We need a tracked seabed crawler with a roll cage, for survey teams studying the cobalt-rich crusts on seamounts. It goes down to 2,000 m on an umbilical, creeps over rough rock at about 0.2 m/s and carries instruments. There's no cutter or arm. The payload is up to 500 kg, on four M12 screws in a 140 x 180 mm pattern. The ground is broken: expect rises and hollows of 100 mm under any corner, local tilts of 12 degrees and long slopes of 15 degrees. I want 400 mm clear under the body at normal ride height. If the signal or power goes, it must stop and hold where it is. If it rolls, the cage should save the equipment.

The ship fixes a few things. The hangar takes 4.2 m long, 3 m wide and 2.9 m high. The launch frame lifts 6 t, with payload and oil aboard, and waves can double the load. It hooks on with a 12 t shackle with a 35 mm pin. The umbilical is 30 mm thick and brings 3 kV three-phase, earth and four fibres. We may draw 17 kW, and its armour can pull 30 kN on the vehicle.

We'll build two a year at most. It's a premium machine: a lost dive costs more than a good part, but don't spend where a stock item will do. We're a steel fabrication and machining shop. Our laser stops at about 20 mm plate, and there's no money for moulds or dies. Crews service it on deck with hand tools, so keep that in mind.

**Design reasoning**

**What the seabed and the ship ask for**

I start with weight. My estimate is 4,240 kg dry, about 200 kg of oil and 500 kg of payload: 4,940 kg, or 48.5 kN. I ignore buoyancy, which errs on the safe side. Three cases follow.

- Climbing 15 degrees takes 48.5 x sin 15 = 12.6 kN. I add a tenth of the normal load for rolling, 4.7 kN, which makes 17.2 kN.
- On broken rock two diagonal corners may carry everything, 24 kN each.
- Waves double the hoisting load to 97 kN.

**Four short tracks, with the drive up high**

Two long tracks would need fewer motors. But a rigid frame 3 m long, on rock with 100 mm rises, rests on its high spots and tilts the body. Four units at a 1,900 mm wheelbase follow the ground separately. Each has 866 x 400 mm of belt on flat ground, so the mean pressure is 48.5 kN / 1.39 m² = 35 kPa.

A low oval track would put its sprocket in the grit. I use a triangle with the sprocket on top, 716 mm up, and rubber belts with steel cores. Each unit swings 15 degrees each way about the drive axis. Under it, two compensating beams rock 6 degrees each way and share the load among four rollers.

If half the weight lands on an end roller, 433 mm from the axis, a swing stop at 295 mm sees 24.3 x 433 / 295 = 36 kN. The 44.45 mm head of its pin bends at about 112 MPa, with a 27 mm lever to the hanger plate. The 25.4 mm shank behind it takes more if that plate flexes, so its share of the bending has to be worked out before release, and the stop is to be load-tested.

**Raising a corner without tipping its belt**

A single swinging arm is simpler, but the 18 degrees that I need would lean the belt 18 degrees on to its edge. Two equal wishbones, 390 mm long and 400 mm apart, keep the motor plate upright and give 390 x sin 18 = 120 mm up and down.

A 63/35 cylinder works the lower wishbone. Its leverage is worst with the track raised: 1.90 N at the rod for each newton at the track. Two-corner standing therefore needs 46 kN, and 180 bar on the bore gives 56 kN. That exceeds the 38 kN I rate it for, so it can only be an occasional load, and the cylinder's maker has to confirm it before release. The stroke is 134 mm.

The track's centre is 470 mm outboard of the outer pins, so the same case pulls 24.3 x 470 / 400 = 29 kN sideways at each level. With the vertical load, two 40 x 30 mm bushes see about 18 MPa with the track raised; they are rated for 75.

**Turning the sprocket**

The slope needs 17.2 kN / 4 x 0.2005 m = 862 N m a track. At 57 degrees/s that is under 1 kW. An electric motor at 1,450 rpm would need about 150:1 reduction and a pressure-proof or oil-filled case at every corner. A 500 cm³ radial-piston motor drives directly: 900 N m rated, 1,300 peak. Belt speed is 0.995 rad/s x 0.2005 m = 0.20 m/s.

The shaft carries torque and belt pull only; the track's weight goes through bronze bushes on the spindle around it. The shaft's weakest section in torsion is the 38 mm neck behind the input splines: 149 MPa at the brake's 1,600 N m, so I choose 42CrMo4. Two 30212 taper rollers carry the overhung sprocket. With 13 kN of belt force, the outer one sees about 26 kN, against a rating near 110. A metal face seal keeps grit out, with a lip seal and oil behind it.

Full motor pull on both strands is 2 x 1,300 / 0.2005 = 13 kN, so I cage the tension spring at 13 kN. It stands still in driving and recoils 12 mm for a stone. Belt sag is set by an M20 bolt.

**Oil, and 200 bar outside**

One 28 cm³ pump at 1,450 rpm gives 40 L/min. Four motors take 19, and four cylinders at 20 mm/s take 15. At 180 bar the pump's full flow is 12 kW of oil power. That leaves about 3 kW of the 15 kW motor for the pump's losses, which are to be measured.

The valve box has a front wall of about 360 x 1,110 mm. Dry, it would carry 8 MN at depth. I fill it with oil, held 0.4 bar above the sea by a bladder, and its driver boards run in the oil. The tank and the transformer drum are compensated too.

Parts that can't live in oil go into two aluminium bottles. The larger is 273 mm across with a 25.4 mm wall; at its cap seat the hoop stress is about 122 MPa at 20 MPa outside, roughly half of yield for 6061-T6.

The brakes are spring-applied. Without signal or 24 V the brake valve vents them, and counterbalance and load-holding valves lock motors and cylinders.

**Cage and lifting point**

The cage is box tube, bolted to the chassis at twelve feet. It carries the bottles, transformer and survey instruments, so they can be fitted and tested on the bench. The lifting lug wraps round its beam, so the beam hangs in steel and not only on a weld. Its two straps see 97 kN / (2 x 759 mm²) = 64 MPa. The beam, taken as a simple span of 396 mm, sees about 146 MPa, against a yield of 355. Ties lead the load down to the cross members on the posts, and chords stop the posts being pulled together.

The umbilical's armour ends on a 19 mm roof plate. At 30 kN straight up that plate alone would bend at about 205 MPa through its 72 mm hole, taken as a simple span. A sideways pull is worse, so two 76 mm box tubes lie under it, one on each side of the hole, welded between the roof beams.

**Making two a year**

There is nothing to spread tooling over, so most structure is plate and sawn box in S355, welded and painted. Plate up to 19 mm is lasered; the lug, crossheads and sprockets are thicker and go to plasma. Hinge-pin holes and bush bores are finished after welding, and so are most threads. Shafts, hubs, spindles and bottle caps are turned; the manifold is milled from a block. Belts, motors, brakes, cylinders, pump, valves and connectors are bought. Cut edges that hands or hoses meet get a small chamfer or are tumbled.

**Lines, assembly and service**

Motor and brake hoses bow beside each motor plate to allow for its travel. In the chassis tunnel, rubber combs hold the rear motor and brake hoses apart. Each kind of circuit has its own connector sleeve size, so 3 kV can't be plugged into a signal socket.

The welded chassis comes first, then wishbones and corners, the hydraulic station and the valve box. The equipped cage drops on to two dowels and is screwed down; then the upper cylinder pins go in, and the hoses and cables. A belt comes off with its tension bolt slackened and its sprocket unbolted. Wheels and swing bosses have grease nipples.

**Check against the brief**

- Hangar: met. 3.74 m long, 2.66 m wide, and 2.58 m high over the umbilical's stiffener with all tracks fully down. The umbilical has 0.32 m above that to bend over, which is to be tried.
- Hoist: met by estimate at 4.94 t, to be weighed. Lug and beam hold the doubled load by sum; the roof beams, ties, posts and feet below them have to be worked out for it, and the whole cage load-tested at 97 kN. I had set myself a budget of 3,875 kg, and the design misses it.
- Clearance: met under the body, 455 mm at the bulkheads at normal height. It falls to about 335 with all four tracks raised. Beside the belts the track hangers reach lower, to 378.
- Ground: met in range up and down, 120 mm, and fore and aft, 15 degrees each way. Sideways the tracks can't tilt, so on rock that leans 12 degrees across a belt it stands on one edge. On the outer edge that raises the wishbones' sideways pull to 24.3 x 670 / 400 = 41 kN. What this does to rollers, bushes and grip has to be worked out before release. If it's too much, each track needs a joint that lets it tilt sideways. The cylinders must be driven to follow the rock, and that control is to be tested. By estimate a raised and swung belt passes only 26 mm from the deck's ears, or 19 with the tension wheel set fully out, so I'll check this on the first machine.
- Speed: met, 0.20 m/s.
- Slope: to be tested. With all four tracks pulling the sum is 862 of 900 N m, and its rolling drag is assumed. Two alone would need 1,724, above the peak. So each height cylinder has a pressure sensor on both sides of its piston, by which the control can keep all four tracks loaded. The sensors read up to 600 bar, as the sea's 200 comes on top of up to 260 on the rod's side. That control and the grip on wet crust are to be tested.
- Payload: the 140 x 180 pattern is met, but the room is missed. Hoses and cables run 86 mm above the middle of the deck, so a taller payload needs them moved. These lines have to go into the tunnel, with more slots in its combs, and the pump's pressure hose, about 250 mm up, has to go round the payload. The height gained is to be worked out.
- Power: about 16.5 kW with assumed efficiencies, too close to the 17 allowed to call met; to be measured.
- Depth: the bottle tubes hold on stress; their drilled end caps and the bought units are to be pressure-tested.
- Umbilical pull: met straight up. Sideways the roof plate and its tubes hold by sum, and the cage under them is to be tested. A sideways pull at the top of the stiffener makes 30 kN x 150 mm = 4.5 kN m. The plate alone would see about 490 MPa, past yield. Pulled across the vehicle, the two tubes share 4.5 x 333 / 396 = 3.8 kN m and see 3.8 kN m / (2 x 29,000 mm³) = 65 MPa. Pulled lengthwise, one is lifted and the other pressed down with 4.5 / 0.17 = 26 kN, which is about 48 MPa. The flange tips about its edge and puts about 22 kN on one M12 screw, so these four are of grade A4-70, which yields at 38.
- Shackle: met, a 38 mm hole for the 35 mm pin.
- Stop and hold: provided; to be tested with each supply cut.
- Roll-over: missed so far, and to be tested. I have worked no roll load. What the roof and its ribs get and can bear has to be worked out, and also what hits the lifting lug and the umbilical's stiffener, which stand above the roof. The valve box's sheet guard, with the oil bladder in it, stands about 120 mm out past the front ribs and would be hit too. A hoop of box tube has to be bolted over it from rib to rib, so that it comes off when the box is opened. On top of the roof the beacon would stand 140 mm proud and be hit, so it sits in a folded plate between the roof beams, with its top 11 mm below theirs. A point of rock can still reach in between them, and whether they shade its signal is to be tested.
- Deck service: to be tried. A belt comes off with hand tools, but it weighs 85 kg and needs a hoist.
- Cost: not costed.

**What comes next**

The model that follows doesn't have the first two yet.

1. Work out the roll load on the cage, then redraw the roof, with a hoop over the valve box's guard. This holds up release.
2. Redraw the lines over the deck. This holds up release too.
3. Work out the stop pin's shank, the tracks standing on one edge, and the cage's hoisting load from the roof beams down to the feet, and have the cylinder's maker confirm the 46 kN. This holds up release too.
4. Write the control that reads the cylinders' pressure sensors. It can follow release, but has to come before the first slope.

design.py (build123d, millimetres) builds the pieces and their assembly, and ends with product, the parts list, where each made piece names the folder of its shop programs. Its other words: bodies: what moves as one, the first standing still; joins: how the copies of a body hold; joints: a tree, each at 0 in the pose drawn; stops: copies that meet at the end of a range; loops: pins that close a linkage; couples: gears, screws, belts and cables; springs: their two ends; cables: drawn only; order: each copy with the way it comes from, and how far; show: about six seconds of the product at work; carries: the load of its use; yearly: how many are made in a year; spec: the ratings, loads, sizes and flows of such a product; drives: what moves each axis; tools: tool points with their payload. Part 1 of 6:

FILE: design.py
"""Four-track seabed mining crawler. x runs to the right, y to the rear, z up; u is the distance from the centre plane."""

import math
from collections import defaultdict, namedtuple

from build123d import *


# ---------------------------------------------------------------- stock and standards
SHEET, PLATE_5, PLATE_6, PLATE_10, PLATE_13, PLATE_19, PLATE_25, PLATE_32 = 3.04, 4.76, 6.35, 9.53, 12.7, 19.05, 25.4, 31.75
GASKET, SQUEEZE, BOND = 3.2, 0.8, 0.05  # rubber is cut from sheet that is thicker by its squeeze
CUT_PLAY = 0.2  # of a hole on the tube or boss that is welded into it; the welder dresses it to fit
LEAD_IN = 1
EDGE_BREAK, SHEET_BREAK = 0.5, 0.4  # the chamfer on the cut edges of plate, tube and strap, and of the guard's sheet, that a hand or a hose meets
FLOOD_HOLE, FLOOD_FROM_END = 8, 90  # every tube floods, and open ends are deburred
PAD_D = 36  # a welded pad gives a screw its thread on a thin wall

Section = namedtuple("Section", "w h wall r")
RAIL_BOX = Section(101.6, 101.6, 6.35, 12.7)
SILL_BOX = Section(152.4, 50.8, 6.35, 9.5)
WIDE_BOX = Section(76.2, 152.4, 6.35, 12.7)
WAIST_BOX = Section(76.2, 76.2, 4.76, 7)
RIB_BOX = Section(63.5, 63.5, 4.76, 7)
TIE_BOX = Section(50.8, 50.8, 4.76, 7)

Thread = namedtuple("Thread", "d pitch core")
M3, M4, M6, M8, M10 = Thread(3, 0.5, 2.5), Thread(4, 0.7, 3.3), Thread(6, 1, 5), Thread(8, 1.25, 6.8), Thread(10, 1.5, 8.5)
M12, M16, M20 = Thread(12, 1.75, 10.2), Thread(16, 2, 14), Thread(20, 2.5, 17.5)
M12_FINE, M16_FINE, M18_FINE, M22_FINE, M60_FINE = Thread(12, 1, 11), Thread(16, 1.5, 14.5), Thread(18, 1, 17), Thread(22, 1.5, 20.5), Thread(60, 2, 58)
M20_FINE, M24_FINE, M33_FINE, M45_FINE, CAN_THREAD = Thread(20, 1.5, 18.5), Thread(24, 1.5, 22.5), Thread(33, 1.5, 31.5), Thread(45, 1.5, 43.5), Thread(216, 3, 213)
G14, G38, G12, G1 = Thread(13.16, 1.337, 11.8), Thread(16.66, 1.337, 15), Thread(20.96, 1.814, 19), Thread(33.25, 2.309, 30.5)  # ISO 228 ports
PORT_STUD = {G14: 12, G38: 12, G12: 14, G1: 18}  # ISO 1179 studs, with a soft seal under the hexagon
R18, BLEED_PLUG_L = Thread(9.73, 0.907, 8.8), 8  # taper plug DIN 906 R1/8
NIPPLE_STUD, NIPPLE_FLATS, NIPPLE_H = 5.5, 7, 9.5  # grease nipple DIN 71412 A M6
CLEAR = {3: 3.4, 4: 4.5, 6: 6.6, 8: 9, 10: 11, 12: 13.5, 16: 17.5}  # ISO 273, medium
CAP_HEAD = {3: (5.5, 2.5), 4: (7, 3), 6: (10, 5), 8: (13, 6), 10: (16, 8), 12: (18, 10), 16: (24, 14)}  # ISO 4762: head, key
HEXAGON = {10: (16, 8.4), 20: (30, 18)}  # ISO 4032: across flats, height
NYLON_COLLAR = (15, 3)  # ISO 7040 M10
WASHER_M8, BONDED_SEAL, BONDED_SEAL_M16 = (8.4, 21, 4), (10.7, 16, 1.5), (16.7, 24, 1.5)  # DIN 7349 M8; bonded seals M10 and M16: bore, diameter, thickness
TAG_HOLE, TAG_D, TAG_T, TAG_L, TAG_WIRE, TAG_CRIMP = 6.5, 11, 0.8, 16, 2.3, 5  # DIN 46234 6-2.5

SOCKET_D, SOCKET_L, SOCKET_STUD, PLUG_L, PLUG_GRIP = 25, 26, 12, 52, 14  # wet-mate connectors
Connector = namedtuple("Connector", "socket plug stud sleeve flats plug_d contacts")  # each circuit has a sleeve of its own size, so that no plug fits another's socket
SIGNAL = Connector("Socket", "Black plug", M16_FINE, M22_FINE, SOCKET_D, 36, 8)
FIBRE = Connector("Fibre socket", "Fibre plug", M16_FINE, M18_FINE, SOCKET_D, 34, 2)
LOW_VOLTAGE = Connector("Supply socket", "Supply plug", M16_FINE, M20_FINE, SOCKET_D, 34, 2)
MAINS = Connector("Mains socket", "Mains plug", M16_FINE, M24_FINE, 27, 38, 3)
HIGH_VOLTAGE = Connector("HV socket", "HV plug", M24_FINE, M33_FINE, 36, 48, 4)
HYBRID = Connector("Umbilical socket", "Umbilical plug", M33_FINE, M45_FINE, 50, 62, 8)  # three phases, earth and four fibres

# ---------------------------------------------------------------- main sizes
WHEELBASE, DRIVE_Z, TRACK_U = 1900, 716, 1130
AXLE_Y = WHEELBASE / 2
SWING, LIFT, ROCK = 15, 18, 6  # degrees each way: track unit, wishbones, compensating beams

# ---------------------------------------------------------------- belt and wheels; side view, about the drive axis
BELT_W, BELT_PITCH, CARCASS, RIB_H, CORD = 400, 90, 22, 18, 10.5
WING_RIB, CROSS_RIB, RIB_FLANK = 30, 22, 76
WINDOW_L, WINDOW_W = 46, 76
HORN_L, HORN_H, HORN_W, HORN_GAP, HORN_FLANK = 42, 40, 22, 40, 74
SPROCKET_TEETH, SPROCKET_R, TOOTH_H, TOOTH_ROOT, TOOTH_TIP, TOOTH_FILLET = 14, 190, 24, 34, 14, 9
SPROCKET_PILOT, SPROCKET_BOLT_R, SPROCKET_BOLTS = 140, 100, 8
SPROCKET_EYE, SPROCKET_EYE_R, SPROCKET_EYES, SPROCKET_CLAMP_R = 40, 138, 8, 160
WHEEL_R, WHEEL_Z = 180, 326 - DRIVE_Z
APPROACH, CONTACT = 38, 866
ROLLER_R, ROLLER_W, ROLLER_EYE, ROLLER_EYE_R, ROLLER_EYES = 75, 30, 25, 51, 6  # the middle one of three wheels runs between the guide teeth
ROLLER_Z = CARCASS + RIB_H + ROLLER_R - DRIVE_Z
ROLLER_FRONT, ROLLER_STEP = -CONTACT / 2, 230  # the beams bear equally far from the swing axis, so that the rated pull tips the unit neither way
GUIDE_Y = ROLLER_FRONT - ((WHEEL_Z - ROLLER_Z) * math.cos(math.radians(APPROACH)) + ROLLER_R - WHEEL_R) / math.sin(math.radians(APPROACH))
TENSION_Y = 543  # with the belt of 41 pitches taut
TYRE_T, RIM_W, RIM_U, WHEEL_EYE, WHEEL_EYE_R, WHEEL_EYES = 10, 35, 64.5, 78, 102, 6
AXLE_D, BARREL_D, BARREL_WALL, SHORT_BARREL, LONG_BARREL = 31.75, 53.975, 7.938, 255, 289
BUSH_BORE, BUSH_D, BUSH_L, BUSH_FLANGE, BUSH_LIP, BUSH_PRESS, END_PLAY = 32, 40, 30, 50, 7, 0.08, 1
WHEEL_WIPER, BARREL_NIPPLE_Z = (AXLE_D, 41.28, 4.76), 87  # wiper seal 1 1/4 x 1 5/8 x 3/16 inch
WIPER_GRIP, WIPER_SUNK = 0.3, 0.25  # of a rubber seal in its seat; below the thrust face
SHORT_AXLE, LONG_AXLE = (barrel + 2 * BUSH_LIP + END_PLAY for barrel in (SHORT_BARREL, LONG_BARREL))
AXLE_THREAD = 32
BEAM_Y = (ROLLER_FRONT + ROLLER_STEP / 2, ROLLER_FRONT + CONTACT - ROLLER_STEP / 2)
BEAM_RISE, BEAM_END_R, BEAM_BAR_UP, BEAM_HORN, BAR_D = 45, 32, 85, 46, 25.4
BEAM_Z = ROLLER_Z + BEAM_RISE

# ---------------------------------------------------------------- track frame and tensioner
FRAME_TOP, FRAME_SHOULDER, FRAME_BELLY, FRAME_END_R, FRAME_EAR = -228, 200, -520, 48, 42
FRAME_WINDOWS = ((-255, WHEEL_Z, 210, 84), (-34, WHEEL_Z - 15, 112, 140), (190, WHEEL_Z, 210, 84))  # centre and size; in the second a spanner swings 38 degrees on the tension bolt and its nut
FRAME_WINDOW_R, FRAME_ANODE, CRADLE_HALF, CROSS_BOX_Z = 6, (130, -285), 48, -283
INNER_PLATE_U, OUTER_PLATE_U = (TRACK_U + way * (LONG_AXLE + PLATE_13) / 2 for way in (-1, 1))
HANGER_U, HANGER_R, HANGER_FOOT, HANGER_LOBE = 864, 118, -338, 24
STOP_R, STOP_ANGLE, STOP_PIN_U, STOP_EYE_R = 295, 30, 818, 46
STOP_HEAD_D, STOP_HEAD_L, STOP_SLEEVE_D, STOP_SLEEVE_L = 44.45, 70, 63.5, 40
ABUTMENT_Y, ABUTMENT_EDGE = 33, 70  # it hangs under the cross box
SLACKEN, TAKE_UP, RECOIL = 45, 20, 12  # the bolt sets the tension wheel so far each way; it recoils too little for the belt to ride over the teeth
FORK_REACH, FORK_NOSE, FORK_H, CROSSHEAD_H = 192, 24, 80, 110
SLIDER_D, SLIDER_FLANGE, SLIDER_LIP, SLOT_PLAY = 32, 48, 5, 1
SLIDER_L = (LONG_AXLE - SHORT_AXLE) / 2 + PLATE_13 - PLATE_10 + SLOT_PLAY
SPRING_D, SPRING_WIRE, SPRING_COILS, SPRING_FITTED, SPRING_FREE = 110, 19.05, 6, 208, 253  # caged at 13 kN, so that it stands still under the motor's full pull
PLUNGER_SEAT, PLUNGER_STEP, PLUNGER_BODY, PLUNGER_D, PLUNGER_SOCKET = 16, 14, 50, 36, SLACKEN + 15  # the slackened bolt stays in the socket
TENSION_BOLT_L, BOLT_HEAD_H = 180, 12.5
SPRING_Y = TENSION_Y - FORK_REACH - PLATE_25 - SPRING_FITTED

# ---------------------------------------------------------------- motor plate and drive
CARRIER_U, CARRIER_T, CARRIER_R, NOSE_R = 765, 88, 245, 314
SPINDLE_D, SPINDLE_L, SPINDLE_BORE, SPINDLE_ROOM, JOURNAL_D, JOURNAL_PLAY = 220, 251, 95.25, 114, 145, 0.3  # pressing closes the bushes by 0.09
SPIGOT_D, SPIGOT_L, SPIGOT_PLAY, WELD_CHAMFER = 125, 8, 0.1, 4  # the brake's face, whose seam is dressed flush
CORNER_RING, CORNER_CHAMFER, CUP_PRESS = 1.5, 2.05, 0.04  # an O-ring lies in the chamfer at each end of the spindle, squeezed by a fifth
BEARING_BORE, BEARING_D, BEARING_T, CONE_W, CUP_W = 60, 110, 23.75, 22, 19  # ISO 355 taper roller bearing 30212
BEARING_ROLLERS, BEARING_ROLLER, RACE_ANGLE, ROLLER_LEAN, RACE_APEX, ROLLER_FROM_APEX = 19, 11.8, 14.93, 13.13, -170.2, 187.2
INNER_CUP_U, OUTER_CUP_U = 890, 992  # the shoulders in the spindle
SHAFT_U, SHAFT_L, SHAFT_PRESS, COLLAR_D, COLLAR_U, RUN_OUT, RELIEF = 800, 298, 0.02, 70, 1032, 22, 4
HUB_SEAT_D, HUB_SEAT_PLAY, HUB_SEAT_U = 66, 0.04, 1047  # it centres the hub, and its end is the hub's shoulder
SPLINE_MODULE, INPUT_TEETH, OUTPUT_TEETH, INPUT_L, SPLINE_PLAY = 2, 22, 26, 32, 0.08
LOCK_NUT_D, LOCK_NUT_T = 80, 13  # KMK 12
SEAL_RING_D, SEAL_RING_T, SEAL_RING_PILOT, SEAL_SCREW_R, SEAL_SCREWS = 178, 26, 2.5, 65, 8
CAGE_ROOM_D = 104  # in the seal ring's pilot, round the cage of the outer ISO 355 bearing 30212
LIP_SEAL_D, LIP_SEAL_W, LIP_SEAT, SEAL_WALL, SEAL_THROAT = 90, 10, 12, 8, 84  # DIN 3760 70 x 90 x 10
FACE_SEAL_D, FACE_SEAL_BORE, FACE_SEAL_W, FACE_SEAL_FLOAT, FACE_SEAL_SQUEEZE = 110, 90, 15, 1.5, 0.9  # each half of a metal face seal 90 x 110 x 30
SEAL_HOUSING_D, SEAL_HOUSING_L, FILL_WAY = 118, 14, 4
FACE_SEAL_U = CARRIER_U + SPINDLE_L + LIP_SEAT + SEAL_WALL
HUB_U, HUB_NOSE_D = COLLAR_U + 1, 82  # the nose runs clear inside both halves of the face seal
HUB_HOUSING = FACE_SEAL_U + 2 * FACE_SEAL_W - HUB_U
HUB_FLANGE, HUB_FLANGE_T, HUB_PILOT_L, HUB_RECESS, HUB_CAP_T, END_WASHER_D = 235, 20, 16, 72, 12, 70
SMALL_RING, SMALL_GROOVE_DEPTH, SMALL_GROOVE_W, HUB_RING_BORE, SIGHT_RING_BORE = 3, 2.4, 4, 67, 70  # O-rings of 3 mm cord, squeezed by a fifth
HUB_FACE = TRACK_U - PLATE_32 / 2 - HUB_U
HUB_SPLINES = (HUB_SEAT_U - HUB_U, SHAFT_U + SHAFT_L + 1 - HUB_U)
HUB_L = HUB_FACE + HUB_PILOT_L
BOSS_U, BOSS_L, BOSS_D, BOSS_FLANGE, BOSS_FLANGE_T, BOSS_SCREW_R, BOSS_SCREWS = 862.5, 144, 180, 236, 24, 104, 4
SWING_BUSH_D, SWING_BUSH_L, SWING_BUSH_LIP, SWING_BUSH_PRESS = 160, 45, 9, 0.1
SWING_WIPER, BOSS_NIPPLE_Z = (JOURNAL_D - JOURNAL_PLAY, 160, 5), 60  # wiper seal 145 x 160 x 5
BRAKE_D, BRAKE_L, BRAKE_SCREW_R, BRAKE_SCREWS, BRAKE_FLAT = 224, 65, 95, 6, 109
BRAKE_HUB_D, TONE_RING_D, TONE_TEETH, BRAKE_ROOM = 70, 118, 36, 28
OIL_WAY, MOTOR_WAY_R, SPINDLE_WAY_R, BLEED_Z = 6, 43, 53, -11  # the case oil's way from the motor through the brake into the spindle, and the air's way out
MOTOR_D, MOTOR_WAIST, MOTOR_L, MOTOR_COVER, MOTOR_FLANGE_T = 198, 172, 125, 48, 16
MOTOR_SPIGOT, MOTOR_SPIGOT_L, MOTOR_SCREW_R, MOTOR_SCREWS, CYLINDER_BLOCK = 100, 6, 70, 8, 112  # the screws hold 2000 N m on oily faces
MOTOR_PORT_X, MOTOR_PORT_D, MOTOR_DRAIN_X = 42, 10, 80  # the drain is at the top
HOLDING_BLOCK, HOLDING_PORT_Z, HOLDING_SCREW, HOLDING_GRIP = (56, 130, 36), 20, 18, 27  # the counterbalance valve on the motor's end
COUNTERBORE_D, COUNTERBORE_L = 20, 13
ANGLE_SENSOR_R, ANGLE_SENSOR_AT, MAGNET_W, MAGNET_T = 152, -20, 16, 3
CARRIER_FLOOD, CARRIER_FLOOD_R, CARRIER_ANODE = 16, 225, (160, 58)  # the sea comes in below, and the air leaves above

# ---------------------------------------------------------------- wishbones and height cylinders
INNER_PIVOT_U, LINK_L, LINK_Z = 270, 390, 200
OUTER_PIVOT_U = INNER_PIVOT_U + LINK_L
LINK_BARREL_D, LINK_BARREL_WALL, LINK_BARREL_L, LINK_EYE_R, LINK_ARM_H, LINK_ARM_Y = 63.5, 11.112, 230, 46, 62, 92
WEB_L, WEB_WINDOW, WEB_WINDOW_X, WEB_WINDOW_R = 280, (130, 100), 160, 40  # the web takes the fore-and-aft shear; the cylinder passes through its window
PIVOT_D, PIVOT_BUSH_D, PIVOT_BUSH_L, PIVOT_BUSH_FLANGE, PIVOT_BUSH_LIP = 40, 44, 30, 52, 2  # flanged plain bush 40 x 44 x 30
LUG_Y = (LINK_BARREL_L + 2 * PIVOT_BUSH_LIP + END_PLAY + PLATE_19) / 2
LUG_R, LUG_ROOT = 40, 80
PIN_PLAY, PIN_HEAD, PIN_HEAD_T, PIN_TAIL, PIN_SLACK = 0.06, 5, 8, 5, 0.8
Circlip = namedtuple("Circlip", "groove slot t lug back")
CIRCLIP_40, CIRCLIP_30 = Circlip(37.5, 1.85, 1.75, 6, 4.4), Circlip(28.6, 1.6, 1.5, 5, 3.5)  # DIN 471
RAM_BORE, RAM_ROD, RAM_TUBE, RAM_L, RAM_NECK, RAM_BASE, RAM_GLAND = 63, 35, 78, 340, 46, 60, 50
RAM_PIN, RAM_EYE, RAM_EYE_W = 30, 72, 24
EYE_BUSH_D, EYE_BUSH_W, EYE_BALL_D, EYE_BALL_W = 47, 18, 40.7, 30  # spherical plain bearing GEM 30
RAM_BLOCK, RAM_BLOCK_Z, RAM_PORTS, RAM_SOCKET_Y = (56, 66, 110), 125, (105, 150), 50  # load-holding valves and stroke sensor
RAM_GAUGE_D, RAM_GAUGE_H, RAM_GAUGE_Y = 22, 25, 52  # the pressure sensors, one on each end of the block
RAM_FOOT, RAM_HEAD = (210, 58), (368, 1290)  # on the lower wishbone; on the post
RAM_LUG_Y, RAM_LUG_R, RAM_HUMP = (EYE_BALL_W + END_PLAY + PLATE_13) / 2, 31, 70
POST_LUG_ROOT = (-35, 75)

# ---------------------------------------------------------------- chassis
RAIL_U, LOWER_RAIL_Z, DECK_UNDER = 170, 521, 920
UPPER_RAIL_Z, DECK_Z = DECK_UNDER - RAIL_BOX.w / 2, DECK_UNDER + PLATE_13
BULKHEAD_FOOT, BULKHEAD_TOP, BULKHEAD_HALF, BULKHEAD_SHOULDER = 455, 968, 318, (425, 800)
TUNNEL_Z, TUNNEL_H, TUNNEL_W, END_TUNNEL_W = 695, 205, 440, 600
MOTOR_HOSE, PILOT_HOSE, SUCTION_HOSE, BUS_CABLE, TRUNK_CABLE, SENSOR_CABLE, INNER_LEAD = 20, 12, 38, 8, 22, 10, 4
HOSE_LANES, COMB_TOP = ((150, 674, MOTOR_HOSE), (105, 740, MOTOR_HOSE), (185, 725, PILOT_HOSE), (35, 690, PILOT_HOSE)), 770  # u, z and diameter in the tunnel
BULKHEAD_FACE = AXLE_Y + LUG_Y + PLATE_19 / 2
PAD_Z = BULKHEAD_TOP + PLATE_19
NOSE_Y, SILL_HALF, SILL_TOP = 1800, 471, 620
SILL_U, SILL_Z, PLATFORM_Z = SILL_HALF - SILL_BOX.h / 2, SILL_TOP - SILL_BOX.w / 2, SILL_TOP + PLATE_13
PLATFORM_LIP, PLATFORM_BACK, BEARER_Y = 6, 1405, 1455
BRACE_FOOT, BRACE_HEAD = (428, 1490), (362, 880)
OUTRIGGER_Y, OUTRIGGER_U, OUTRIGGER_RAKE = 380, 880, 30  # the deck's ears and the outriggers' raked ends are clear of the raised and swung belts
DECK_HALF, DECK_END, DECK_CORNER = 830, 660, 30
DECK_OPENINGS = ((0, -345, 190, 430), (0, 345, 190, 430), (-500, 0, 400, 560), (540, 0, 230, 640))
PAYLOAD_SCREW = (70, 90)  # four M12 in the middle of the deck, between the rails
ANODE_Y, ANODE_D, ANODE_T = (-600, -200, 200, 600), 76, 30

# ---------------------------------------------------------------- cage
WAIST_Z, ROOF_Z = 1437, 2248
WAIST_UNDER, WAIST_TOP = WAIST_Z - WAIST_BOX.h / 2, WAIST_Z + WAIST_BOX.h / 2
ROOF_UNDER, ROOF_TOP = ROOF_Z - WAIST_BOX.h / 2, ROOF_Z + WAIST_BOX.h / 2
BUMPER, CHEEK, FLANK = (222, 1830), (665, 1623), (1190, 620)  # corners of the waist rail in plan
END_RIB_U, END_KNEE_Z, END_RIB_ROOF_U = 446, 1897, 347
END_RIB_Y = BUMPER[1] + (CHEEK[1] - BUMPER[1]) * (END_RIB_U - BUMPER[0]) / (CHEEK[0] - BUMPER[0])
SIDE_RIB_Y, SIDE_KNEE_Z, ROOF_CORNER_U = 570, 1692, 622
ROOF_RAIL_HALF, ROOF_BEAM_U, POST_KNEE_Z = 395, 236, 1790
SADDLE_CROSS_Y = 1380
FOOT_W, FOOT_L, FOOT_SCREW = 130, 150, (42, 55)
DOWEL_D, DOWEL_L, DOWEL_HOLE = 12, 35, 12.5  # ISO 2338; two of them lead the cage on to its screw holes
END_FOOT_U, END_HEAD_U, SIDE_FOOT_U, SIDE_HEAD_U, POST_FOOT_U, POST_HEAD_U, POST_WAIST_U = 306, 440, 965, 1090, 237, 290, 305
LIFT_Y, TIE_HEAD_Y = -50, 175  # over the centre of gravity
LIFT_STRAP, LIFT_LUG_Z, LIFT_LUG_R, SHACKLE_HOLE = 30, 70, 52, 38  # it goes round the beam; for the 35 mm pin of a 12 t shackle
ANCHOR_AT, ANCHOR_PLATE, ANCHOR_HOLE, ANCHOR_SCREW_R, ANCHOR_BEAM_Y = (-135, SIDE_RIB_Y), (500, 200), 72, 55, 85  # the umbilical's armour ends on the roof, for 30 kN
UMBILICAL_D, ARMOUR_POT, ARMOUR_FLANGE, STIFFENER_H = 30, (70, 90), (140, 16), 150
FENDER_CHORD, FENDER_DEPTH, FENDER_GAP, FENDER_INSET, FENDER_SCREW_OUT = 250, 95, 38.1, 8, 42
CORNER_FENDER_FROM, SIDE_FENDER_Y = 165, 440
SHELF_U, SHELF_NOTCH = 620, 80
TRAY_Z, TRAY_POSTS = 1285, ((692, -AXLE_Y), (975, -AXLE_Y), (FLANK[0], -SIDE_RIB_Y), (692, -OUTRIGGER_Y))
HANGER_EYE_U, CABLE_HANGER_L, CABLE_EYE = 512, 105, 52

# ---------------------------------------------------------------- valve box
BOX_W, BOX_D, BOX_FRONT, BOX_TOP, BOX_WALL, BOX_BEND = 360, 300, -1740, 1776, PLATE_6, 10
BOX_Y, BOX_BACK, BOX_FOOT = BOX_FRONT + BOX_D / 2, BOX_FRONT + BOX_D, PLATFORM_Z + PLATE_13
BOX_H = BOX_TOP - PLATE_19 - BOX_FOOT
BOX_EAR, BOX_SCREW = 42, (202, 85)
RIM_WIDTH, RIM_CORNER, LID_OVER, LID_SCREW_IN, LID_CORD_IN = 34, 15, 5, 14, 26
LID_TOP = BOX_TOP + PLATE_19
BOX_FILLER, BOX_DRAIN, BOX_PROBE, PROBE_L, BOX_ANODE_Z = (110, -102), (135, BOX_FOOT + 25), (-135, BOX_FOOT + 20), 30, 1330
SIGHT_Z, SIGHT_D, SIGHT_T, SIGHT_NECK = 1680, 112, 14, 22
GUARD_W, GUARD_D, GUARD_H, GUARD_Y, GUARD_FOOT, GUARD_BEND = 300, 150, 310, 19, 30, 5
GUARD_SLOTS, GUARD_SLOT_W, GUARD_SLOT_STEP, GUARD_SLOT_H = 4, 30, 68, 250
LID_SOCKETS, CLAMP_SIZE, CLAMP_AT, CLAMP_STEP = ((-62, -100), (-10, -100)), (48, 40, 72), (150, 262), 34
BLADDER_D, BLADDER_L, BLADDER_H = 116, 250, 270
MANIFOLD_W, MANIFOLD_D, MANIFOLD_H, MANIFOLD_Z = 139.7, 101.6, 456, 890
MANIFOLD_PAD, MANIFOLD_PAD_T = (150, 466), 18  # faced after welding
MANIFOLD_Y = BOX_BACK + MANIFOLD_PAD_T
VALVES, VALVE_STEP, COIL_D, COIL_L = 9, 46, 36, 110
# The four-way cartridge cavity of size 10: 7/8-14 UNF, then three lands (diameter, drill, depth). The drills' cones lead the seals in
CAVITY_THREAD, CAVITY_MOUTH, CAVITY_LANDS, CAVITY_L = Thread(22.225, 1.814, 20.5), 22, ((19.05, 18.5, 39.4), (17.48, 17, 55), (15.88, 15.5, 63.5)), 80
CAVITY_SEAT_D, CAVITY_SEAT_L, CAVITY_SEAT_ANGLE = 23.95, 2.5, 15  # ISO 11926-1 seat of the O-ring under a cartridge's hexagon
CARTRIDGE_STUD, CARTRIDGE_SEAL = 12, 5
GALLERIES, PORT_LEVELS, PORT_DRILL = ((-17.5, 34), (12, 76)), (18.3, 50), 6  # pressure and tank (x, depth from the valve face); depths of the working ports
VALVE_PORTS = (((-1,), G38), ((1,), G38), ((-1, 1), G14), ((-1,), G38), ((1,), G38), ((-1,), G14), ((1,), G14), ((-1,), G14), ((1,), G14))  # side and size, row by row from below
MANIFOLD_SCREW_X, MANIFOLD_SCREW_ROWS, VALVE_WINDOW = 52, (-3.5, 0.5, 3.5), 50
BRAKE_ROW, CORD_GROOVE_W = 2, 6.35
LID_CORD, MANIFOLD_CORD = (BOX_W - 2 * LID_CORD_IN, BOX_D - 2 * LID_CORD_IN, RIM_CORNER + RIM_WIDTH - LID_CORD_IN), (442, 125, 20)  # middle lines of the sealing cords
BUS_SOCKETS = ((-130, 1330), (130, 1330), (-80, 1270), (80, 1270))
RACK_W, RACK_H, RACK_FOOT, RACK_Y, RACK_SCREW_X, RACK_BOARD_Z = 220, 380, 34, -40, 80, (130, 290)
BOARD_T, BOARD_HOLE, BOARD_EDGE, STANDOFF_H, STANDOFF_STUD = 1.6, 3.2, 5, 10, 6
DRIVER_BOARD, CONTROL_BOARD = (180, 100), (120, 80)

# ---------------------------------------------------------------- pressure bottles
Bottle = namedtuple("Bottle", "u z d wall seat crown tray sockets")
Tray = namedtuple("Tray", "w t length foot screws")  # the foot is screwed to the end cap
CONTROL_TRAY = Tray(190, SHEET, 340, 33, ((-30, -18), (30, -18)))
POWER_TRAY = Tray(127, PLATE_19, 310, 25.4, ((-51, 13), (-17, 13), (17, 13), (51, 13)))  # a cold plate: 0.4 K/W from the supply to the sea-cooled cap
CONTROL_BOTTLE = Bottle(478, 1686, 273.05, 25.4, 224, 40, CONTROL_TRAY, (LOW_VOLTAGE, FIBRE, *[SIGNAL] * 5))
POWER_BOTTLE = Bottle(-486, 1622, 203.2, 19.05, 167, 30, POWER_TRAY, (MAINS, LOW_VOLTAGE))
BOTTLE_L, BOTTLE_Y, BOTTLE_SEAT_L = 450, -1190, 46
CAP_T, CAP_SPIGOT, CAP_PLAY, CAP_SCREW_Z, CAP_SCREWS, CAP_GROOVES = 18, 44, 0.16, 9, 3, (20, 32)
MOUTH_RELIEF, MOUTH_L, CAP_EARTH = 1.25, 14, (-58, 20)  # the O-rings pass the screw holes without touching them
O_RING, GROOVE_DEPTH, GROOVE_W = 5, 4, 6.6
SOCKET_R, SOCKET_STEP, CHASSIS_DROP, CAP_VENT, CAP_ANODE = 0.29, 45, 24, (0, 12), (0, -48)
SADDLE_Y = (-SADDLE_CROSS_Y + (WAIST_BOX.w + PLATE_19) / 2, -AXLE_Y - (WAIST_BOX.w + PLATE_19) / 2)
SADDLE_LAP, SADDLE_DROP, LINER_T, STRAP_FOOT, STRAP_BEND = 55, 0.85, GASKET, 34, 4
SUPPLY, MULTIPLEXER, ATTITUDE_UNIT = (124, 225, 41), (100, 110, 36), (60, 50, 30)
MULTIPLEXER_AT, ATTITUDE_AT, CONTROL_BOARD_AT, SUPPLY_AT = 200, 300, 90, 190  # from the cap

# ---------------------------------------------------------------- transformer, hydraulic station and sensors
DRUM_AT, DRUM_FLANGE, DRUM_D, DRUM_H, DRUM_SCREW_R, DRUM_SCREWS, DRUM_CLOCK = (905, -725), 450, 370, 107, 206, 10, -86
DRUM_SPACER_D, DRUM_SPACER_WALL, DRUM_EARTH = 15.875, 3.175, (150, 30)
DRUM_FEET, DRUM_ACCESS, DRUM_PORTS = 5, 22, ((0, -150), (0, 150))  # screws to the shelf, and their holes in the lid; one port fills and drains by a dip tube, the other draws the air
TOROID_D, TOROID_H, TOROID_GRIP, DRUM_SOCKETS = 250, 92, 72, ((95, 60), (95, -10))
DRUM_CAN_X, DRUM_CAN_D, DRUM_CAN_H = -85, 200, 158
CAN_D, CAN_FLANGE, CAN_H, CAN_BASE, CAN_LID, CAN_PASSAGE, CAN_SCREW_R, CAN_SCREWS, CAN_GAUGE = 232, 262, 244, 34, 14, 50, 80, 3, (42, 124)
SHELF_CAN, REAR_CANS = (-812, -800), ((-135, 1545), (135, 1545))
DECK_CAN = (690, 520)  # with the one on the shelf it gives the main circuit 14 L for its 125 L of oil
DEPTH_SENSOR_AT, DEPTH_SENSOR_D, DEPTH_SENSOR_H = (-660, -885), 52, 245
LAMP_AT, LAMP_D, LAMP_L, LAMP_SCREW_X, LAMP_BRACKET = (-596, 1292), 186, 120, 45, (-650, -462, 1215)
CAMERA_AT, CAMERA_D, CAMERA_L, CAMERA_SCREW_X, CAMERA_BRACKET = (562, 1345), 98, 150, 32, (515, 609, 1248)
ALTIMETER_Z, ALTIMETER_L, ALTIMETER_W = 1270, 104, 28
BEACON_AT, BEACON_Z, BEACON_D, BEACON_H, BEACON_SCREW_Y = (0, -600), ROOF_TOP - 145, 172, 120, 50  # the roof beams cover it
PROFILER_AT, PROFILER, PROFILER_SCREW = (880, -735), (290, 300, 70), (110, 115)
JUNCTION, JUNCTION_SCREW_U = (300, 400, 270), 110
TANK, TANK_AT, TANK_FOOT, TANK_FOOT_Y, TANK_EAR, TANK_BEND = (500, 760, 310), (-500, 0), 50, 320, 42, 6
TANK_PORTS = {-1: ((-120, 150, G14), (170, 150, G14), (60, 240, G12)), 1: ((-120, 150, G14), (170, 150, G14), (60, 70, G1), (60, 250, G12), (170, 260, G12))}  # front and rear wall
TANK_VENT, TANK_FILLER, TANK_RELIEF, TANK_WALL = (-170, -280), (0, 200), (100, 200), PLATE_5
TANK_DRAIN, TANK_MAKE_UP, TANK_BOSS_D, TANK_BOSS_HOLE, TANK_LID_SCREWS = (0, -200), (0, 200), 45, 25, (5, 7)  # two bosses under the floor; screws across and along the lid
TANK_CORD = (TANK[0] - 2 * LID_CORD_IN, TANK[1] - 2 * LID_CORD_IN, LID_CORD[2])
BAFFLE_Y, BAFFLE_CORNER, BAFFLE_HOLE, BAFFLE_STEP = 125, 40, 90, 150  # two baffles brace the shell for the compensator's 0.5 bar
RELIEF_BLOCK, RELIEF_RETURN_Z = (70, 50, 80), 25
PUMP_MOTOR_AT, PUMP_MOTOR_D, PUMP_MOTOR_L, PUMP_AXIS_H, PUMP_MOTOR_FOOT, TERMINAL_CHAMBER = (540, -210), 330, 700, 190, (185, 250), (110, 90, 60)
PUMP, PUMP_FLANGE_T, PUMP_SPIGOT, PUMP_SCREW_X = (130, 230, 170), 20, 101.6, 73  # SAE B two-bolt flange
PUMP_RING_BORE = 101  # the O-ring in the chamfer round its spigot
PUMP_SHAFT_D, PUMP_SHAFT_L, PUMP_KEY, PUMP_KEY_L = 22.22, 41, 6.35, 25  # SAE B straight keyed shaft
PUMP_BLOCK_D, PUMP_BLOCK_Y, ROTOR_D, ROTOR_L, ROTOR_NOSE = 54, (95, 165), 150, 280, 50
FILTER_AT, FILTER_HEAD, FILTER_BOWL_D, FILTER_BOWL_L, FILTER_SCREW_X = (-724, -602), (104, 96, 120), 96, 165, 30
FITTING_L, FITTING_HEXAGONS, ELBOW_H = 44, ((0, 10), (13, 27)), 26  # the adaptor's hexagon and the swivel nut, from and to
DRIVER_FEED, DRIVER_BUS, DRIVER_PLUGS = (-30, 41), ((-66, 41), (62, 41)), [(x, -41) for x in (-66, -44, -22, 22, 44)]  # connectors on the boards
CONTROL_PLUGS = [(x, -32) for x in (-43, -28, -14, 14, 29, 44)] + [(-25, 32), (25, 32)]


# ================================================================ modelling helpers
X, Y, Z = Vector(1, 0, 0), Vector(0, 1, 0), Vector(0, 0, 1)
UP, DOWN = (Align.CENTER, Align.CENTER, Align.MIN), (Align.CENTER, Align.CENTER, Align.MAX)
BOTH = (-1, 1)
Drilling = namedtuple("Drilling", "at along d depth thread length reamed sunk", defaults=(None, 0, 0, 0))  # length: of the thread, or of the part that is reamed to a size; sunk: the mouth's chamfer


def ring(radius, count, start=0):
    return [polar(radius, start + 360 * k / count) for k in range(count)]


def corners(x, y, about=(0, 0)):
    return [(about[0] + i * x, about[1] + j * y) for i in BOTH for j in BOTH]


def frame(origin, z, x=None):
    """The place of a piece whose own z, and x, point these ways."""
    return Plane(origin=origin, z_dir=z, x_dir=x).location


def blind(at, along, thread, length):
    """A tapped hole, drilled three pitches deeper than its thread."""
    return Drilling(at, along, thread.core, length + 3 * thread.pitch, thread, length)


def oil_port(at, along, thread):
    return blind(at, along, thread, PORT_STUD[thread] + 3)


def tapped(at, along, thread, wall):
    """A hole that is tapped right through a wall."""
    return Drilling(at, along, thread.core, wall + 4 * thread.pitch, thread, wall + 2 * thread.pitch)


def tapped_plate(spots, thread, thickness):
    return [tapped((x, y, thickness / 2), -Z, thread, thickness) for x, y in spots]


def drilled_plate(spots, d, thickness):
    return [Drilling((x, y, thickness / 2), -Z, d, thickness + 1) for x, y in spots]


def pin_bores(spots, d, thickness):
    """Holes through a plate, with a lead-in on each side."""
    return [Drilling((x, y, way * thickness / 2), Z * -way, d, depth, sunk=LEAD_IN) for way, depth in ((1, thickness + 1), (-1, 2 * LEAD_IN)) for x, y in spots]


def half_section(*points):
    """The sketch that a turned piece is revolved from: (radius, z) round its outline."""
    with BuildSketch(Plane.XZ) as sketch:
        with BuildLine():
            Polyline(*points, close=True)
        make_face()
    return sketch.sketch


def drill(holes):
    """Cuts these holes, with their drill points, from the piece that is being built."""
    for kind in dict.fromkeys(hole[2:] for hole in holes):
        d, depth, thread, length, reamed, sunk = kind
        wide = thread.d if thread else reamed
        mouth = [(wide / 2, 0), (wide / 2, length), (d / 2, length)] if wide else [(d / 2 + sunk, 0), (d / 2, sunk)] if sunk else [(d / 2, 0)]
        with BuildPart(mode=Mode.PRIVATE) as cutter:
            revolve(half_section((0, 0), *mouth, (d / 2, depth), (0, depth + d / 2 / math.tan(math.radians(59)))), Axis.Z)
        add([frame(hole.at, hole.along) * cutter.part for hole in holes if hole[2:] == kind], mode=Mode.SUBTRACT)


def mid(thickness):
    """The sketch plane of a plate that lies evenly about z = 0."""
    return Plane.XY.offset(-thickness / 2)


def rims(face):
    """The outline and the windows of a plate's face, without its round holes."""
    return [face.outer_wire(), *[wire for wire in face.inner_wires() if len(wire.edges()) > 1]]


def break_edges(plate):
    """Chamfers the outline and the windows of the plate that is being built, on both faces."""
    chamfer([edge for face in plate.faces().filter_by(Plane.XY) for wire in rims(face) for edge in wire.edges()], EDGE_BREAK)


def outline(*points):
    """Adds to the open sketch a polygon whose corners (x, y, radius) are rounded."""
    with BuildSketch() as shape:
        with BuildLine():
            Polyline(*[p[:2] for p in points], close=True)
        make_face()
        for x, y, radius in (p for p in points if len(p) == 3):
            fillet(shape.vertices().sort_by_distance((x, y, 0))[0], radius)
    add(shape.sketch)


def symmetric(*points):
    """A right half of an outline, from below, and its mirror image."""
    return [*points, *[(-p[0], *p[1:]) for p in points[::-1]]]


def wraps(wheels):
    """For a band round these wheels (x, y, radius), anticlockwise: the direction of its outward normal as it meets and as it leaves each."""
    leaves = [math.degrees(math.atan2(b[1] - a[1], b[0] - a[0]) - math.acos((a[2] - b[2]) / math.dist(a[:2], b[:2]))) for a, b in zip(wheels, [*wheels[1:], wheels[0]])]
    return [(leaves[k - 1], leaves[k - 1] + (leaves[k] - leaves[k - 1]) % 360) for k in range(len(wheels))]


def hull(*wheels, grow=0):
    """The face inside a taut band round these circles."""
    arcs = [[Vector(x, y) + Vector(polar(r + grow, a)) for a in (on, (on + off) / 2, off)] for (x, y, r), (on, off) in zip(wheels, wraps(wheels))]
    with BuildSketch() as shape:
        with BuildLine():
            for k, arc in enumerate(arcs):
                ThreePointArc(*arc)
                Line(arcs[k - 1][2], arc[0])
        make_face()
    return shape.sketch


def spline_points(teeth, grow=0):
    """The outline of involute splines, 20 degrees; grown, it is that of the hub which they slide into."""
    pitch = SPLINE_MODULE * teeth / 2
    base = pitch * math.cos(math.radians(20))
    involute = lambda r: math.tan(a := math.acos(min(base / r, 1))) - a
    radii = [pitch + SPLINE_MODULE * f for f in ((-1, -0.4, 0.3, 1.1) if grow else (-1.25, -0.5, 0.25, 1))]
    flank = [(r, math.degrees(math.pi / 2 / teeth + involute(pitch) - involute(r) + grow / r)) for r in radii]
    tooth = [(r, -a) for r, a in flank] + flank[::-1]
    return [polar(r, a + 360 * k / teeth) for k in range(teeth) for r, a in tooth]


def folded(points, radius, thickness, plane=Plane.XY):
    """The section of a sheet that is folded along these points of its middle line, with that inner radius."""
    with BuildSketch(plane) as section:
        with BuildLine():
            FilletPolyline(*points, radius=radius + thickness / 2)
        trace(line_width=thickness)
    return section.sketch


def hoop(d, wall, width):
    with BuildPart() as part:
        with BuildSketch(mid(width)):
            Circle(d / 2)
            Circle(d / 2 - wall, mode=Mode.SUBTRACT)
        extrude(amount=width)
    return part.part


class Member:
    """A sawn box section from one point to another. Each end lies in the plane with the given normal, or is square; across is the way of the section's w."""

    def __init__(self, section, start, end, across, cuts=(None, None), holes=(), open_ends=()):
        self.open_ends = open_ends  # the square ends that no weld closes: -1 the start, 1 the end
        self.section, self.start, run = section, Vector(start), Vector(end) - Vector(start)
        self.length, self.axis = run.length, run.normalized()
        self.across = (Vector(across) - self.axis * self.axis.dot(Vector(across))).normalized()
        sides = (self.across, self.axis.cross(self.across))
        self.cuts = [[math.degrees(math.atan(-normal.dot(side) / normal.dot(self.axis))) for side in sides] for normal in (Vector(cut or self.axis) for cut in cuts)]
        floods = (FLOOD_FROM_END, self.length - FLOOD_FROM_END) if self.length > 4 * FLOOD_FROM_END else (self.length / 2,)
        self.holes = [Drilling((-section.w / 2, 0, z), X, FLOOD_HOLE, section.wall + 1) for z in floods]
        local = Plane(self.start, self.across, self.axis)
        self.holes += [hole._replace(at=local.to_local_coords(Vector(hole.at)), along=local.to_local_coords(self.start + hole.along)) for hole in holes]

    def place(self, side=1, end=1):
        """Its place, or that of its twin across the centre planes."""
        flip = lambda v: (side * v.X, end * v.Y, v.Z)
        return frame(flip(self.start), flip(self.axis), flip(self.across))


def end_face(piece, way):
    return piece.faces().sort_by(Axis((0, 0, 0), Z * way))[-1]


def tube_section(section):
    w, h, wall, r = section
    with BuildSketch() as ring:
        RectangleRounded(w, h, r)
        RectangleRounded(w - 2 * wall, h - 2 * wall, r - wall, mode=Mode.SUBTRACT)
    return ring.sketch


def sawn(member):
    w = member.section.w
    with BuildPart() as tube:
        with BuildSketch(Plane.XY.offset(-2 * w)):
            add(tube_section(member.section))
        extrude(amount=member.length + 4 * w)
        for z, angles, keep in zip((0, member.length), member.cuts, (Keep.TOP, Keep.BOTTOM)):
            split(bisect_by=Plane((0, 0, z), z_dir=(*(-math.tan(math.radians(a)) for a in angles), 1)), keep=keep)
        for way in member.open_ends:
            chamfer(end_face(tube, way).edges(), EDGE_BREAK)
        drill(member.holes)
    return tube.part


def mitre(before, corner, after):
    """The normal of the plane that halves a corner."""
    return (Vector(corner) - Vector(before)).normalized() + (Vector(after) - Vector(corner)).normalized()


# ================================================================ standard parts
def make_cap_screw(d, length):
    head, key = CAP_HEAD[d]
    with BuildPart() as screw:  # ISO 4762
        revolve(half_section((0, -length), (0.45 * d, -length), (d / 2, 0.05 * d - length), (d / 2, 0), (head / 2, 0), (head / 2, 0.9 * d), (0.44 * head, d), (0, d)), Axis.Z)
        with BuildSketch(Plane.XY.offset(d)):
            RegularPolygon(key / 2, 6, major_radius=False)
        extrude(amount=-0.55 * d, mode=Mode.SUBTRACT)
    return screw.part


def make_nut(d):
    flats, height = HEXAGON[d]
    with BuildPart() as nut:  # ISO 4032
        with BuildSketch():
            RegularPolygon(flats / 2, 6, major_radius=False)
            Circle(d / 2, mode=Mode.SUBTRACT)
        extrude(amount=height)
    return nut.part


def make_locking_nut():
    with BuildPart() as nut:  # ISO 7040
        add(make_nut(M10.d))
        Cylinder(NYLON_COLLAR[0] / 2, HEXAGON[10][1] + NYLON_COLLAR[1], align=UP)
        Hole(M10.d / 2)
    return nut.part


def make_flat_ring(size):
    bore, d, thickness = size
    with BuildPart() as part:
        Cylinder(d / 2, thickness, align=UP)
        Hole(bore / 2)
    return part.part


def make_dowel():
    with BuildPart() as dowel:
        Cylinder(DOWEL_D / 2, DOWEL_L, align=UP)
        chamfer(dowel.edges().filter_by(GeomType.CIRCLE), DOWEL_D / 10)
    return dowel.part


def make_grease_nipple():
    with BuildPart() as nipple:
        revolve(half_section((1, -NIPPLE_STUD), (M6.d / 2, -NIPPLE_STUD), (M6.d / 2, 0), (2.3, 0), (2.3, NIPPLE_H - 4.5), (3.25, NIPPLE_H - 3), (2.2, NIPPLE_H), (0, NIPPLE_H), (0, 0), (1, 0)), Axis.Z)
        with BuildSketch():
            RegularPolygon(NIPPLE_FLATS / 2, 6, major_radius=False)
        extrude(amount=3)
    return nipple.part


def make_wiper(size):
    """Its heel stands on z = 0. The lip points outward: it keeps grit out and lets the old grease pass."""
    bore, d, width = size
    r, seat = bore / 2, (d + WIPER_GRIP) / 2
    with BuildPart() as wiper:
        revolve(half_section((r + 1, 0), (seat, 0), (seat, width), (seat - 1.5, width), (seat - 1.5, width / 3), (r + 2, width / 3), (r + 1, width), (r, width), (r, width - 1)), Axis.Z)
    return wiper.part


def make_earth_tag():
    r = TAG_WIRE / 2 + TAG_T
    with BuildPart() as tag:  # it lies on z = 0, and its barrel points along x
        with BuildSketch():
            Circle(TAG_D / 2)
            Rectangle(TAG_L - TAG_CRIMP + 1, 1.7 * r, align=(Align.MIN, Align.CENTER))
            Circle(TAG_HOLE / 2, mode=Mode.SUBTRACT)
        extrude(amount=TAG_T)
        with BuildSketch(Plane.YZ.offset(TAG_L - TAG_CRIMP)):
            with Locations((0, r + 0.05)):
                Circle(r)
                Circle(TAG_WIRE / 2, mode=Mode.SUBTRACT)
        extrude(amount=TAG_CRIMP)
    return tag.part


def make_tension_bolt():
    with BuildPart() as bolt:  # ISO 4017
        with BuildSketch():
            RegularPolygon(HEXAGON[20][0] / 2, 6, major_radius=False)
        extrude(amount=BOLT_HEAD_H)
        Cylinder(M20.d / 2, TENSION_BOLT_L, align=DOWN)
        chamfer(bolt.edges().sort_by(Axis.Z)[0], LEAD_IN)
    return bolt.part


def make_circlip(clip):
    inner = clip.groove / 2
    with BuildPart() as part:
        with BuildSketch():
            with Locations((0, 0.2 * clip.back)):
                Circle(inner + 0.8 * clip.back)
            with Locations((0, -0.6 * inner)):
                Rectangle(2.6 * clip.lug, inner, align=(Align.CENTER, Align.MAX))
            Circle(inner + clip.lug, mode=Mode.INTERSECT)
            Circle(inner, mode=Mode.SUBTRACT)
            Rectangle(0.9 * clip.lug, 2 * inner, align=(Align.CENTER, Align.MAX), mode=Mode.SUBTRACT)
            with Locations(*[(way * 0.87 * clip.lug, -inner - 0.45 * clip.lug) for way in BOTH]):
                Circle(0.2 * clip.lug, mode=Mode.SUBTRACT)  # for the pliers
        extrude(amount=clip.t)
    return part.part


def make_eye_bush():
    with BuildPart() as race:
        with BuildSketch(Plane.XZ):
            Rectangle(EYE_BUSH_D / 2, EYE_BUSH_W, align=(Align.MIN, Align.CENTER))
            Circle(EYE_BALL_D / 2 + 0.05, mode=Mode.SUBTRACT)
        revolve(axis=Axis.Z)
    return race.part

def make_eye_ball():
    with BuildPart() as ball:
        with BuildSketch(Plane.XZ):
            Circle(EYE_BALL_D / 2)
            Rectangle(RAM_PIN + 4, EYE_BALL_W)
            with Locations((RAM_PIN / 2, 0)):
                Rectangle(EYE_BALL_D, EYE_BALL_W, align=(Align.MIN, Align.CENTER), mode=Mode.INTERSECT)
        revolve(axis=Axis.Z)
    return ball.part


def make_pivot_bush():
    with BuildPart() as bush:
        Cylinder(PIVOT_BUSH_D / 2, PIVOT_BUSH_L - PIVOT_BUSH_LIP, align=DOWN)
        chamfer(bush.edges().sort_by(Axis.Z)[0], 0.7)
        Cylinder(PIVOT_BUSH_FLANGE / 2, PIVOT_BUSH_LIP, align=UP)
        Hole(PIVOT_D / 2)
    return bush.part


def make_bearing_cup():
    slope = math.tan(math.radians(RACE_ANGLE))
    race = [0.04 + (z - RACE_APEX) * slope for z in (0, CUP_W)]
    with BuildPart() as cup:
        revolve(half_section((race[0], 0), (BEARING_D / 2 - 1.5, 0), (BEARING_D / 2, 1.5), (BEARING_D / 2, CUP_W), (race[1], CUP_W)), Axis.Z)
    return cup.part


def make_bearing_cone():
    taper, roller_l = math.radians(RACE_ANGLE - ROLLER_LEAN), 0.68 * CONE_W
    low, high = BEARING_T - 0.87 * CONE_W, BEARING_T - 0.19 * CONE_W
    r_low, r_high = (0.05 + (z - RACE_APEX) * math.tan(math.radians(ROLLER_LEAN) - taper) for z in (low, high))
    bore, front, rib = BEARING_BORE / 2, BEARING_T - CONE_W, 0.35 * BEARING_ROLLER
    with BuildPart() as cone:
        revolve(half_section((bore, front), (r_low + rib / 3, front), (r_low + rib / 3, low), (r_low, low), (r_high, high), (r_high + rib, high), (r_high + rib, BEARING_T), (bore + 2, BEARING_T), (bore, BEARING_T - 2)), Axis.Z)
        with Locations(*[Rot(0, 0, 360 * k / BEARING_ROLLERS) * Pos(0, 0, RACE_APEX) * Rot(0, ROLLER_LEAN, 0) * Pos(0, 0, ROLLER_FROM_APEX) for k in range(BEARING_ROLLERS)]):
            Cone((ROLLER_FROM_APEX - roller_l / 2) * math.tan(taper), (ROLLER_FROM_APEX + roller_l / 2) * math.tan(taper), roller_l)
    return cone.part


def make_lip_seal():
    r, w = COLLAR_D / 2, LIP_SEAL_W
    case = [(0.93, 0), (1, 0.1), (1, 0.9), (0.93, 1), (0.76, 1), (0.72, 0.28)]
    lip = [(0.3, 0.28), (0.25, 0.42), (0.4, 0.66), (0.3, 0.95), (0.23, 0.95), (0, 0.72), (0.2, 0.28), (0.22, 0)]
    with BuildPart() as seal:
        revolve(half_section(*[(r + a * (LIP_SEAL_D / 2 - r), b * w) for a, b in case + lip]), Axis.Z)
    return seal.part


FACE_SEAL_TAIL, FACE_SEAL_FLANGE = FACE_SEAL_BORE / 2 + 4, FACE_SEAL_W - 4  # the corner that the rubber presses into


def make_face_seal_ring():
    bore, rim = FACE_SEAL_BORE / 2, FACE_SEAL_D / 2 - 2
    with BuildPart() as part:  # lapped iron; it floats over the housing's floor at z = 0
        revolve(half_section((bore, FACE_SEAL_FLOAT), (FACE_SEAL_TAIL, FACE_SEAL_FLOAT), (FACE_SEAL_TAIL, FACE_SEAL_FLANGE), (rim, FACE_SEAL_FLANGE), (rim, FACE_SEAL_W), (bore + 3, FACE_SEAL_W), (bore, FACE_SEAL_W - 1)), Axis.Z)
    return part.part


def make_face_seal_rubber():
    tail, seat = FACE_SEAL_TAIL - FACE_SEAL_SQUEEZE / 2, (FACE_SEAL_D + FACE_SEAL_SQUEEZE) / 2
    with BuildPart() as part:  # a cone, which carries the iron ring and presses it on its fellow
        revolve(half_section((tail, FACE_SEAL_FLANGE - 4.5), (seat - 3, 0), (seat, 0), (seat, 4.5), (tail + 3, FACE_SEAL_FLANGE), (tail, FACE_SEAL_FLANGE)), Axis.Z)
    return part.part


def make_lock_nut():
    with BuildPart() as nut:
        with BuildSketch():
            Circle(LOCK_NUT_D / 2)
            Circle(M60_FINE.d / 2, mode=Mode.SUBTRACT)
            with PolarLocations(LOCK_NUT_D / 2, 4):
                Rectangle(6, 7, mode=Mode.SUBTRACT)
        extrude(amount=LOCK_NUT_T)
    return nut.part


def make_o_ring(bore, cord):
    with BuildPart() as part:
        Torus((bore + cord) / 2, cord / 2)
    return part.part


def make_cord(size):
    with BuildSketch() as middle:
        RectangleRounded(*size)
    path = middle.wire()
    with BuildPart() as cord:
        with BuildSketch(Plane(path @ 0, z_dir=path % 0)):
            Circle(O_RING / 2)
        sweep(path=path)
    return cord.part


def cord_groove(size):
    """The sketch of the groove that a sealing cord lies in."""
    with BuildSketch() as groove:
        for way, mode in ((1, Mode.ADD), (-1, Mode.SUBTRACT)):
            RectangleRounded(size[0] + way * CORD_GROOVE_W, size[1] + way * CORD_GROOVE_W, size[2] + way * CORD_GROOVE_W / 2, mode=mode)
    return groove.sketch


def make_fitting(thread):
    with BuildPart() as fitting:  # stud adaptor, swivel nut and crimped ferrule
        Cylinder(thread.d / 2, PORT_STUD[thread], align=DOWN)
        for start, end in FITTING_HEXAGONS:
            with BuildSketch(Plane.XY.offset(start)):
                RegularPolygon(thread.d / 2 + 3, 6, major_radius=False)
            extrude(amount=end - start)
        Cylinder(thread.d / 2 + 1, FITTING_L, align=UP)
        Hole(thread.d / 4)
    return fitting.part


def make_elbow(thread):
    with BuildPart() as elbow:  # banjo bolt and eye; the ferrule points along x
        Cylinder(thread.d / 2, PORT_STUD[thread], align=DOWN)
        Cylinder(thread.d / 2 + 4, ELBOW_H, align=UP)
        with BuildSketch(Plane.XY.offset(ELBOW_H)):
            RegularPolygon(thread.d / 2 + 1, 6, major_radius=False)
        extrude(amount=8)
        with Locations(frame((0, 0, ELBOW_H / 2), X)):
            Cylinder(thread.d / 2 + 1, FITTING_L, align=UP)
            Cylinder(thread.d / 5, FITTING_L, align=UP, mode=Mode.SUBTRACT)
        with Locations((0, 0, 0.75 * ELBOW_H)):
            Cylinder(thread.d / 4, 2 * ELBOW_H, align=DOWN, mode=Mode.SUBTRACT)
    return elbow.part


def make_port_plug():
    with BuildPart() as plug:  # sizes of DIN 908 G1/2
        Cylinder(G12.d / 2, PORT_STUD[G12], align=DOWN)
        Cylinder(13, 4, align=UP)
        with BuildSketch(Plane.XY.offset(4)):
            RegularPolygon(5, 6, major_radius=False)
        extrude(amount=-7.5, mode=Mode.SUBTRACT)
    return plug.part


def make_bleed_plug():
    with BuildPart() as plug:  # it seals in its thread, and sits flush
        Cylinder(R18.d / 2, BLEED_PLUG_L, align=DOWN)
        with BuildSketch():
            RegularPolygon(2.5, 6, major_radius=False)
        extrude(amount=-BLEED_PLUG_L / 2, mode=Mode.SUBTRACT)
    return plug.part


def make_vent_valve():
    with BuildPart() as valve:
        Cylinder(G14.d / 2, PORT_STUD[G14], align=DOWN)
        with BuildSketch():
            RegularPolygon(9.5, 6, major_radius=False)
        extrude(amount=8)
        Cylinder(8, 18, align=UP)  # the poppet's cap, which is pulled to vent by hand
        chamfer(valve.edges().sort_by(Axis.Z)[-1], LEAD_IN)
        Cylinder(G14.d / 4, PORT_STUD[G14], align=DOWN, mode=Mode.SUBTRACT)
    return valve.part


def make_socket(kind):
    with BuildPart() as socket:  # keyed bulkhead connector, sealed by an O-ring under its hexagon
        Cylinder(kind.stud.d / 2, SOCKET_STUD, align=DOWN)
        with BuildSketch():
            RegularPolygon(kind.flats / 2, 6, major_radius=False)
        extrude(amount=SOCKET_L - PLUG_GRIP)
        Cylinder(kind.sleeve.d / 2, SOCKET_L, align=UP)
        with Locations(*[(x, y, SOCKET_L) for x, y in [*ring(kind.sleeve.d / 2 - 6, kind.contacts), polar(kind.sleeve.d / 2 - 3, 180 / kind.contacts)]]):
            Hole(1.2, 8)
    return socket.part


def make_plug(kind):
    r, sleeve = kind.plug_d / 2, kind.sleeve.d / 2
    with BuildPart() as plug:  # fluted locking sleeve and moulded strain relief
        revolve(half_section((sleeve, 0), (r, 0), (r, 0.7 * PLUG_L), (r - 6, PLUG_L), (0, PLUG_L), (0, PLUG_GRIP), (sleeve, PLUG_GRIP)), Axis.Z)
        with PolarLocations(r + 2, 6):
            Cylinder(4, PLUG_L, align=UP, mode=Mode.SUBTRACT)
    return plug.part


def make_standoff():
    with BuildPart() as standoff:
        with BuildSketch():
            RegularPolygon(2.75, 6, major_radius=False)
        extrude(amount=STANDOFF_H)
        Cylinder(M3.d / 2, STANDOFF_STUD, align=DOWN)
        with Locations((0, 0, STANDOFF_H)):
            Hole(M3.d / 2, STANDOFF_STUD)
    return standoff.part


def make_anode():
    with BuildPart() as anode:
        Cone(ANODE_D / 2, ANODE_D / 2 - 8, ANODE_T, align=UP)
        with Locations((0, 0, ANODE_T)):
            CounterBoreHole(CLEAR[10] / 2, COUNTERBORE_D / 2, ANODE_T / 2)
    return anode.part


# ================================================================ track unit
BELT_WHEELS = ((0, 0, SPROCKET_R), (GUIDE_Y, WHEEL_Z, WHEEL_R), (ROLLER_FRONT, ROLLER_Z, ROLLER_R), (ROLLER_FRONT + CONTACT, ROLLER_Z, ROLLER_R), (TENSION_Y, WHEEL_Z, WHEEL_R))


def belt_stations(phase):
    """A place at each pitch of the belt, on its inner face, with y outward; phase 0 has one on top of the sprocket."""
    angles = wraps(BELT_WHEELS)
    runs = []
    for k, ((x, y, r), (on, off)) in enumerate(zip(BELT_WHEELS, angles)):
        nx, ny, nr = BELT_WHEELS[(k + 1) % len(BELT_WHEELS)]
        runs.append((x, y, r, on, math.radians(off - on) * (r + CORD), math.sqrt(math.dist((x, y), (nx, ny)) ** 2 - (r - nr) ** 2)))
    length = sum(arc + line for *_, arc, line in runs)
    count, top = round(length / BELT_PITCH), math.radians((90 - angles[0][0]) % 360) * (SPROCKET_R + CORD)
    places = []
    for n in range(count):
        s = (top + (n + phase) * length / count) % length
        for x, y, r, on, arc, line in runs:
            if s <= arc + line:
                places.append(Pos(x, y) * Rot(0, 0, on - 90 + math.degrees(min(s, arc) / (r + CORD))) * Pos(min(arc - s, 0), r))
                break
            s -= arc + line
    return places
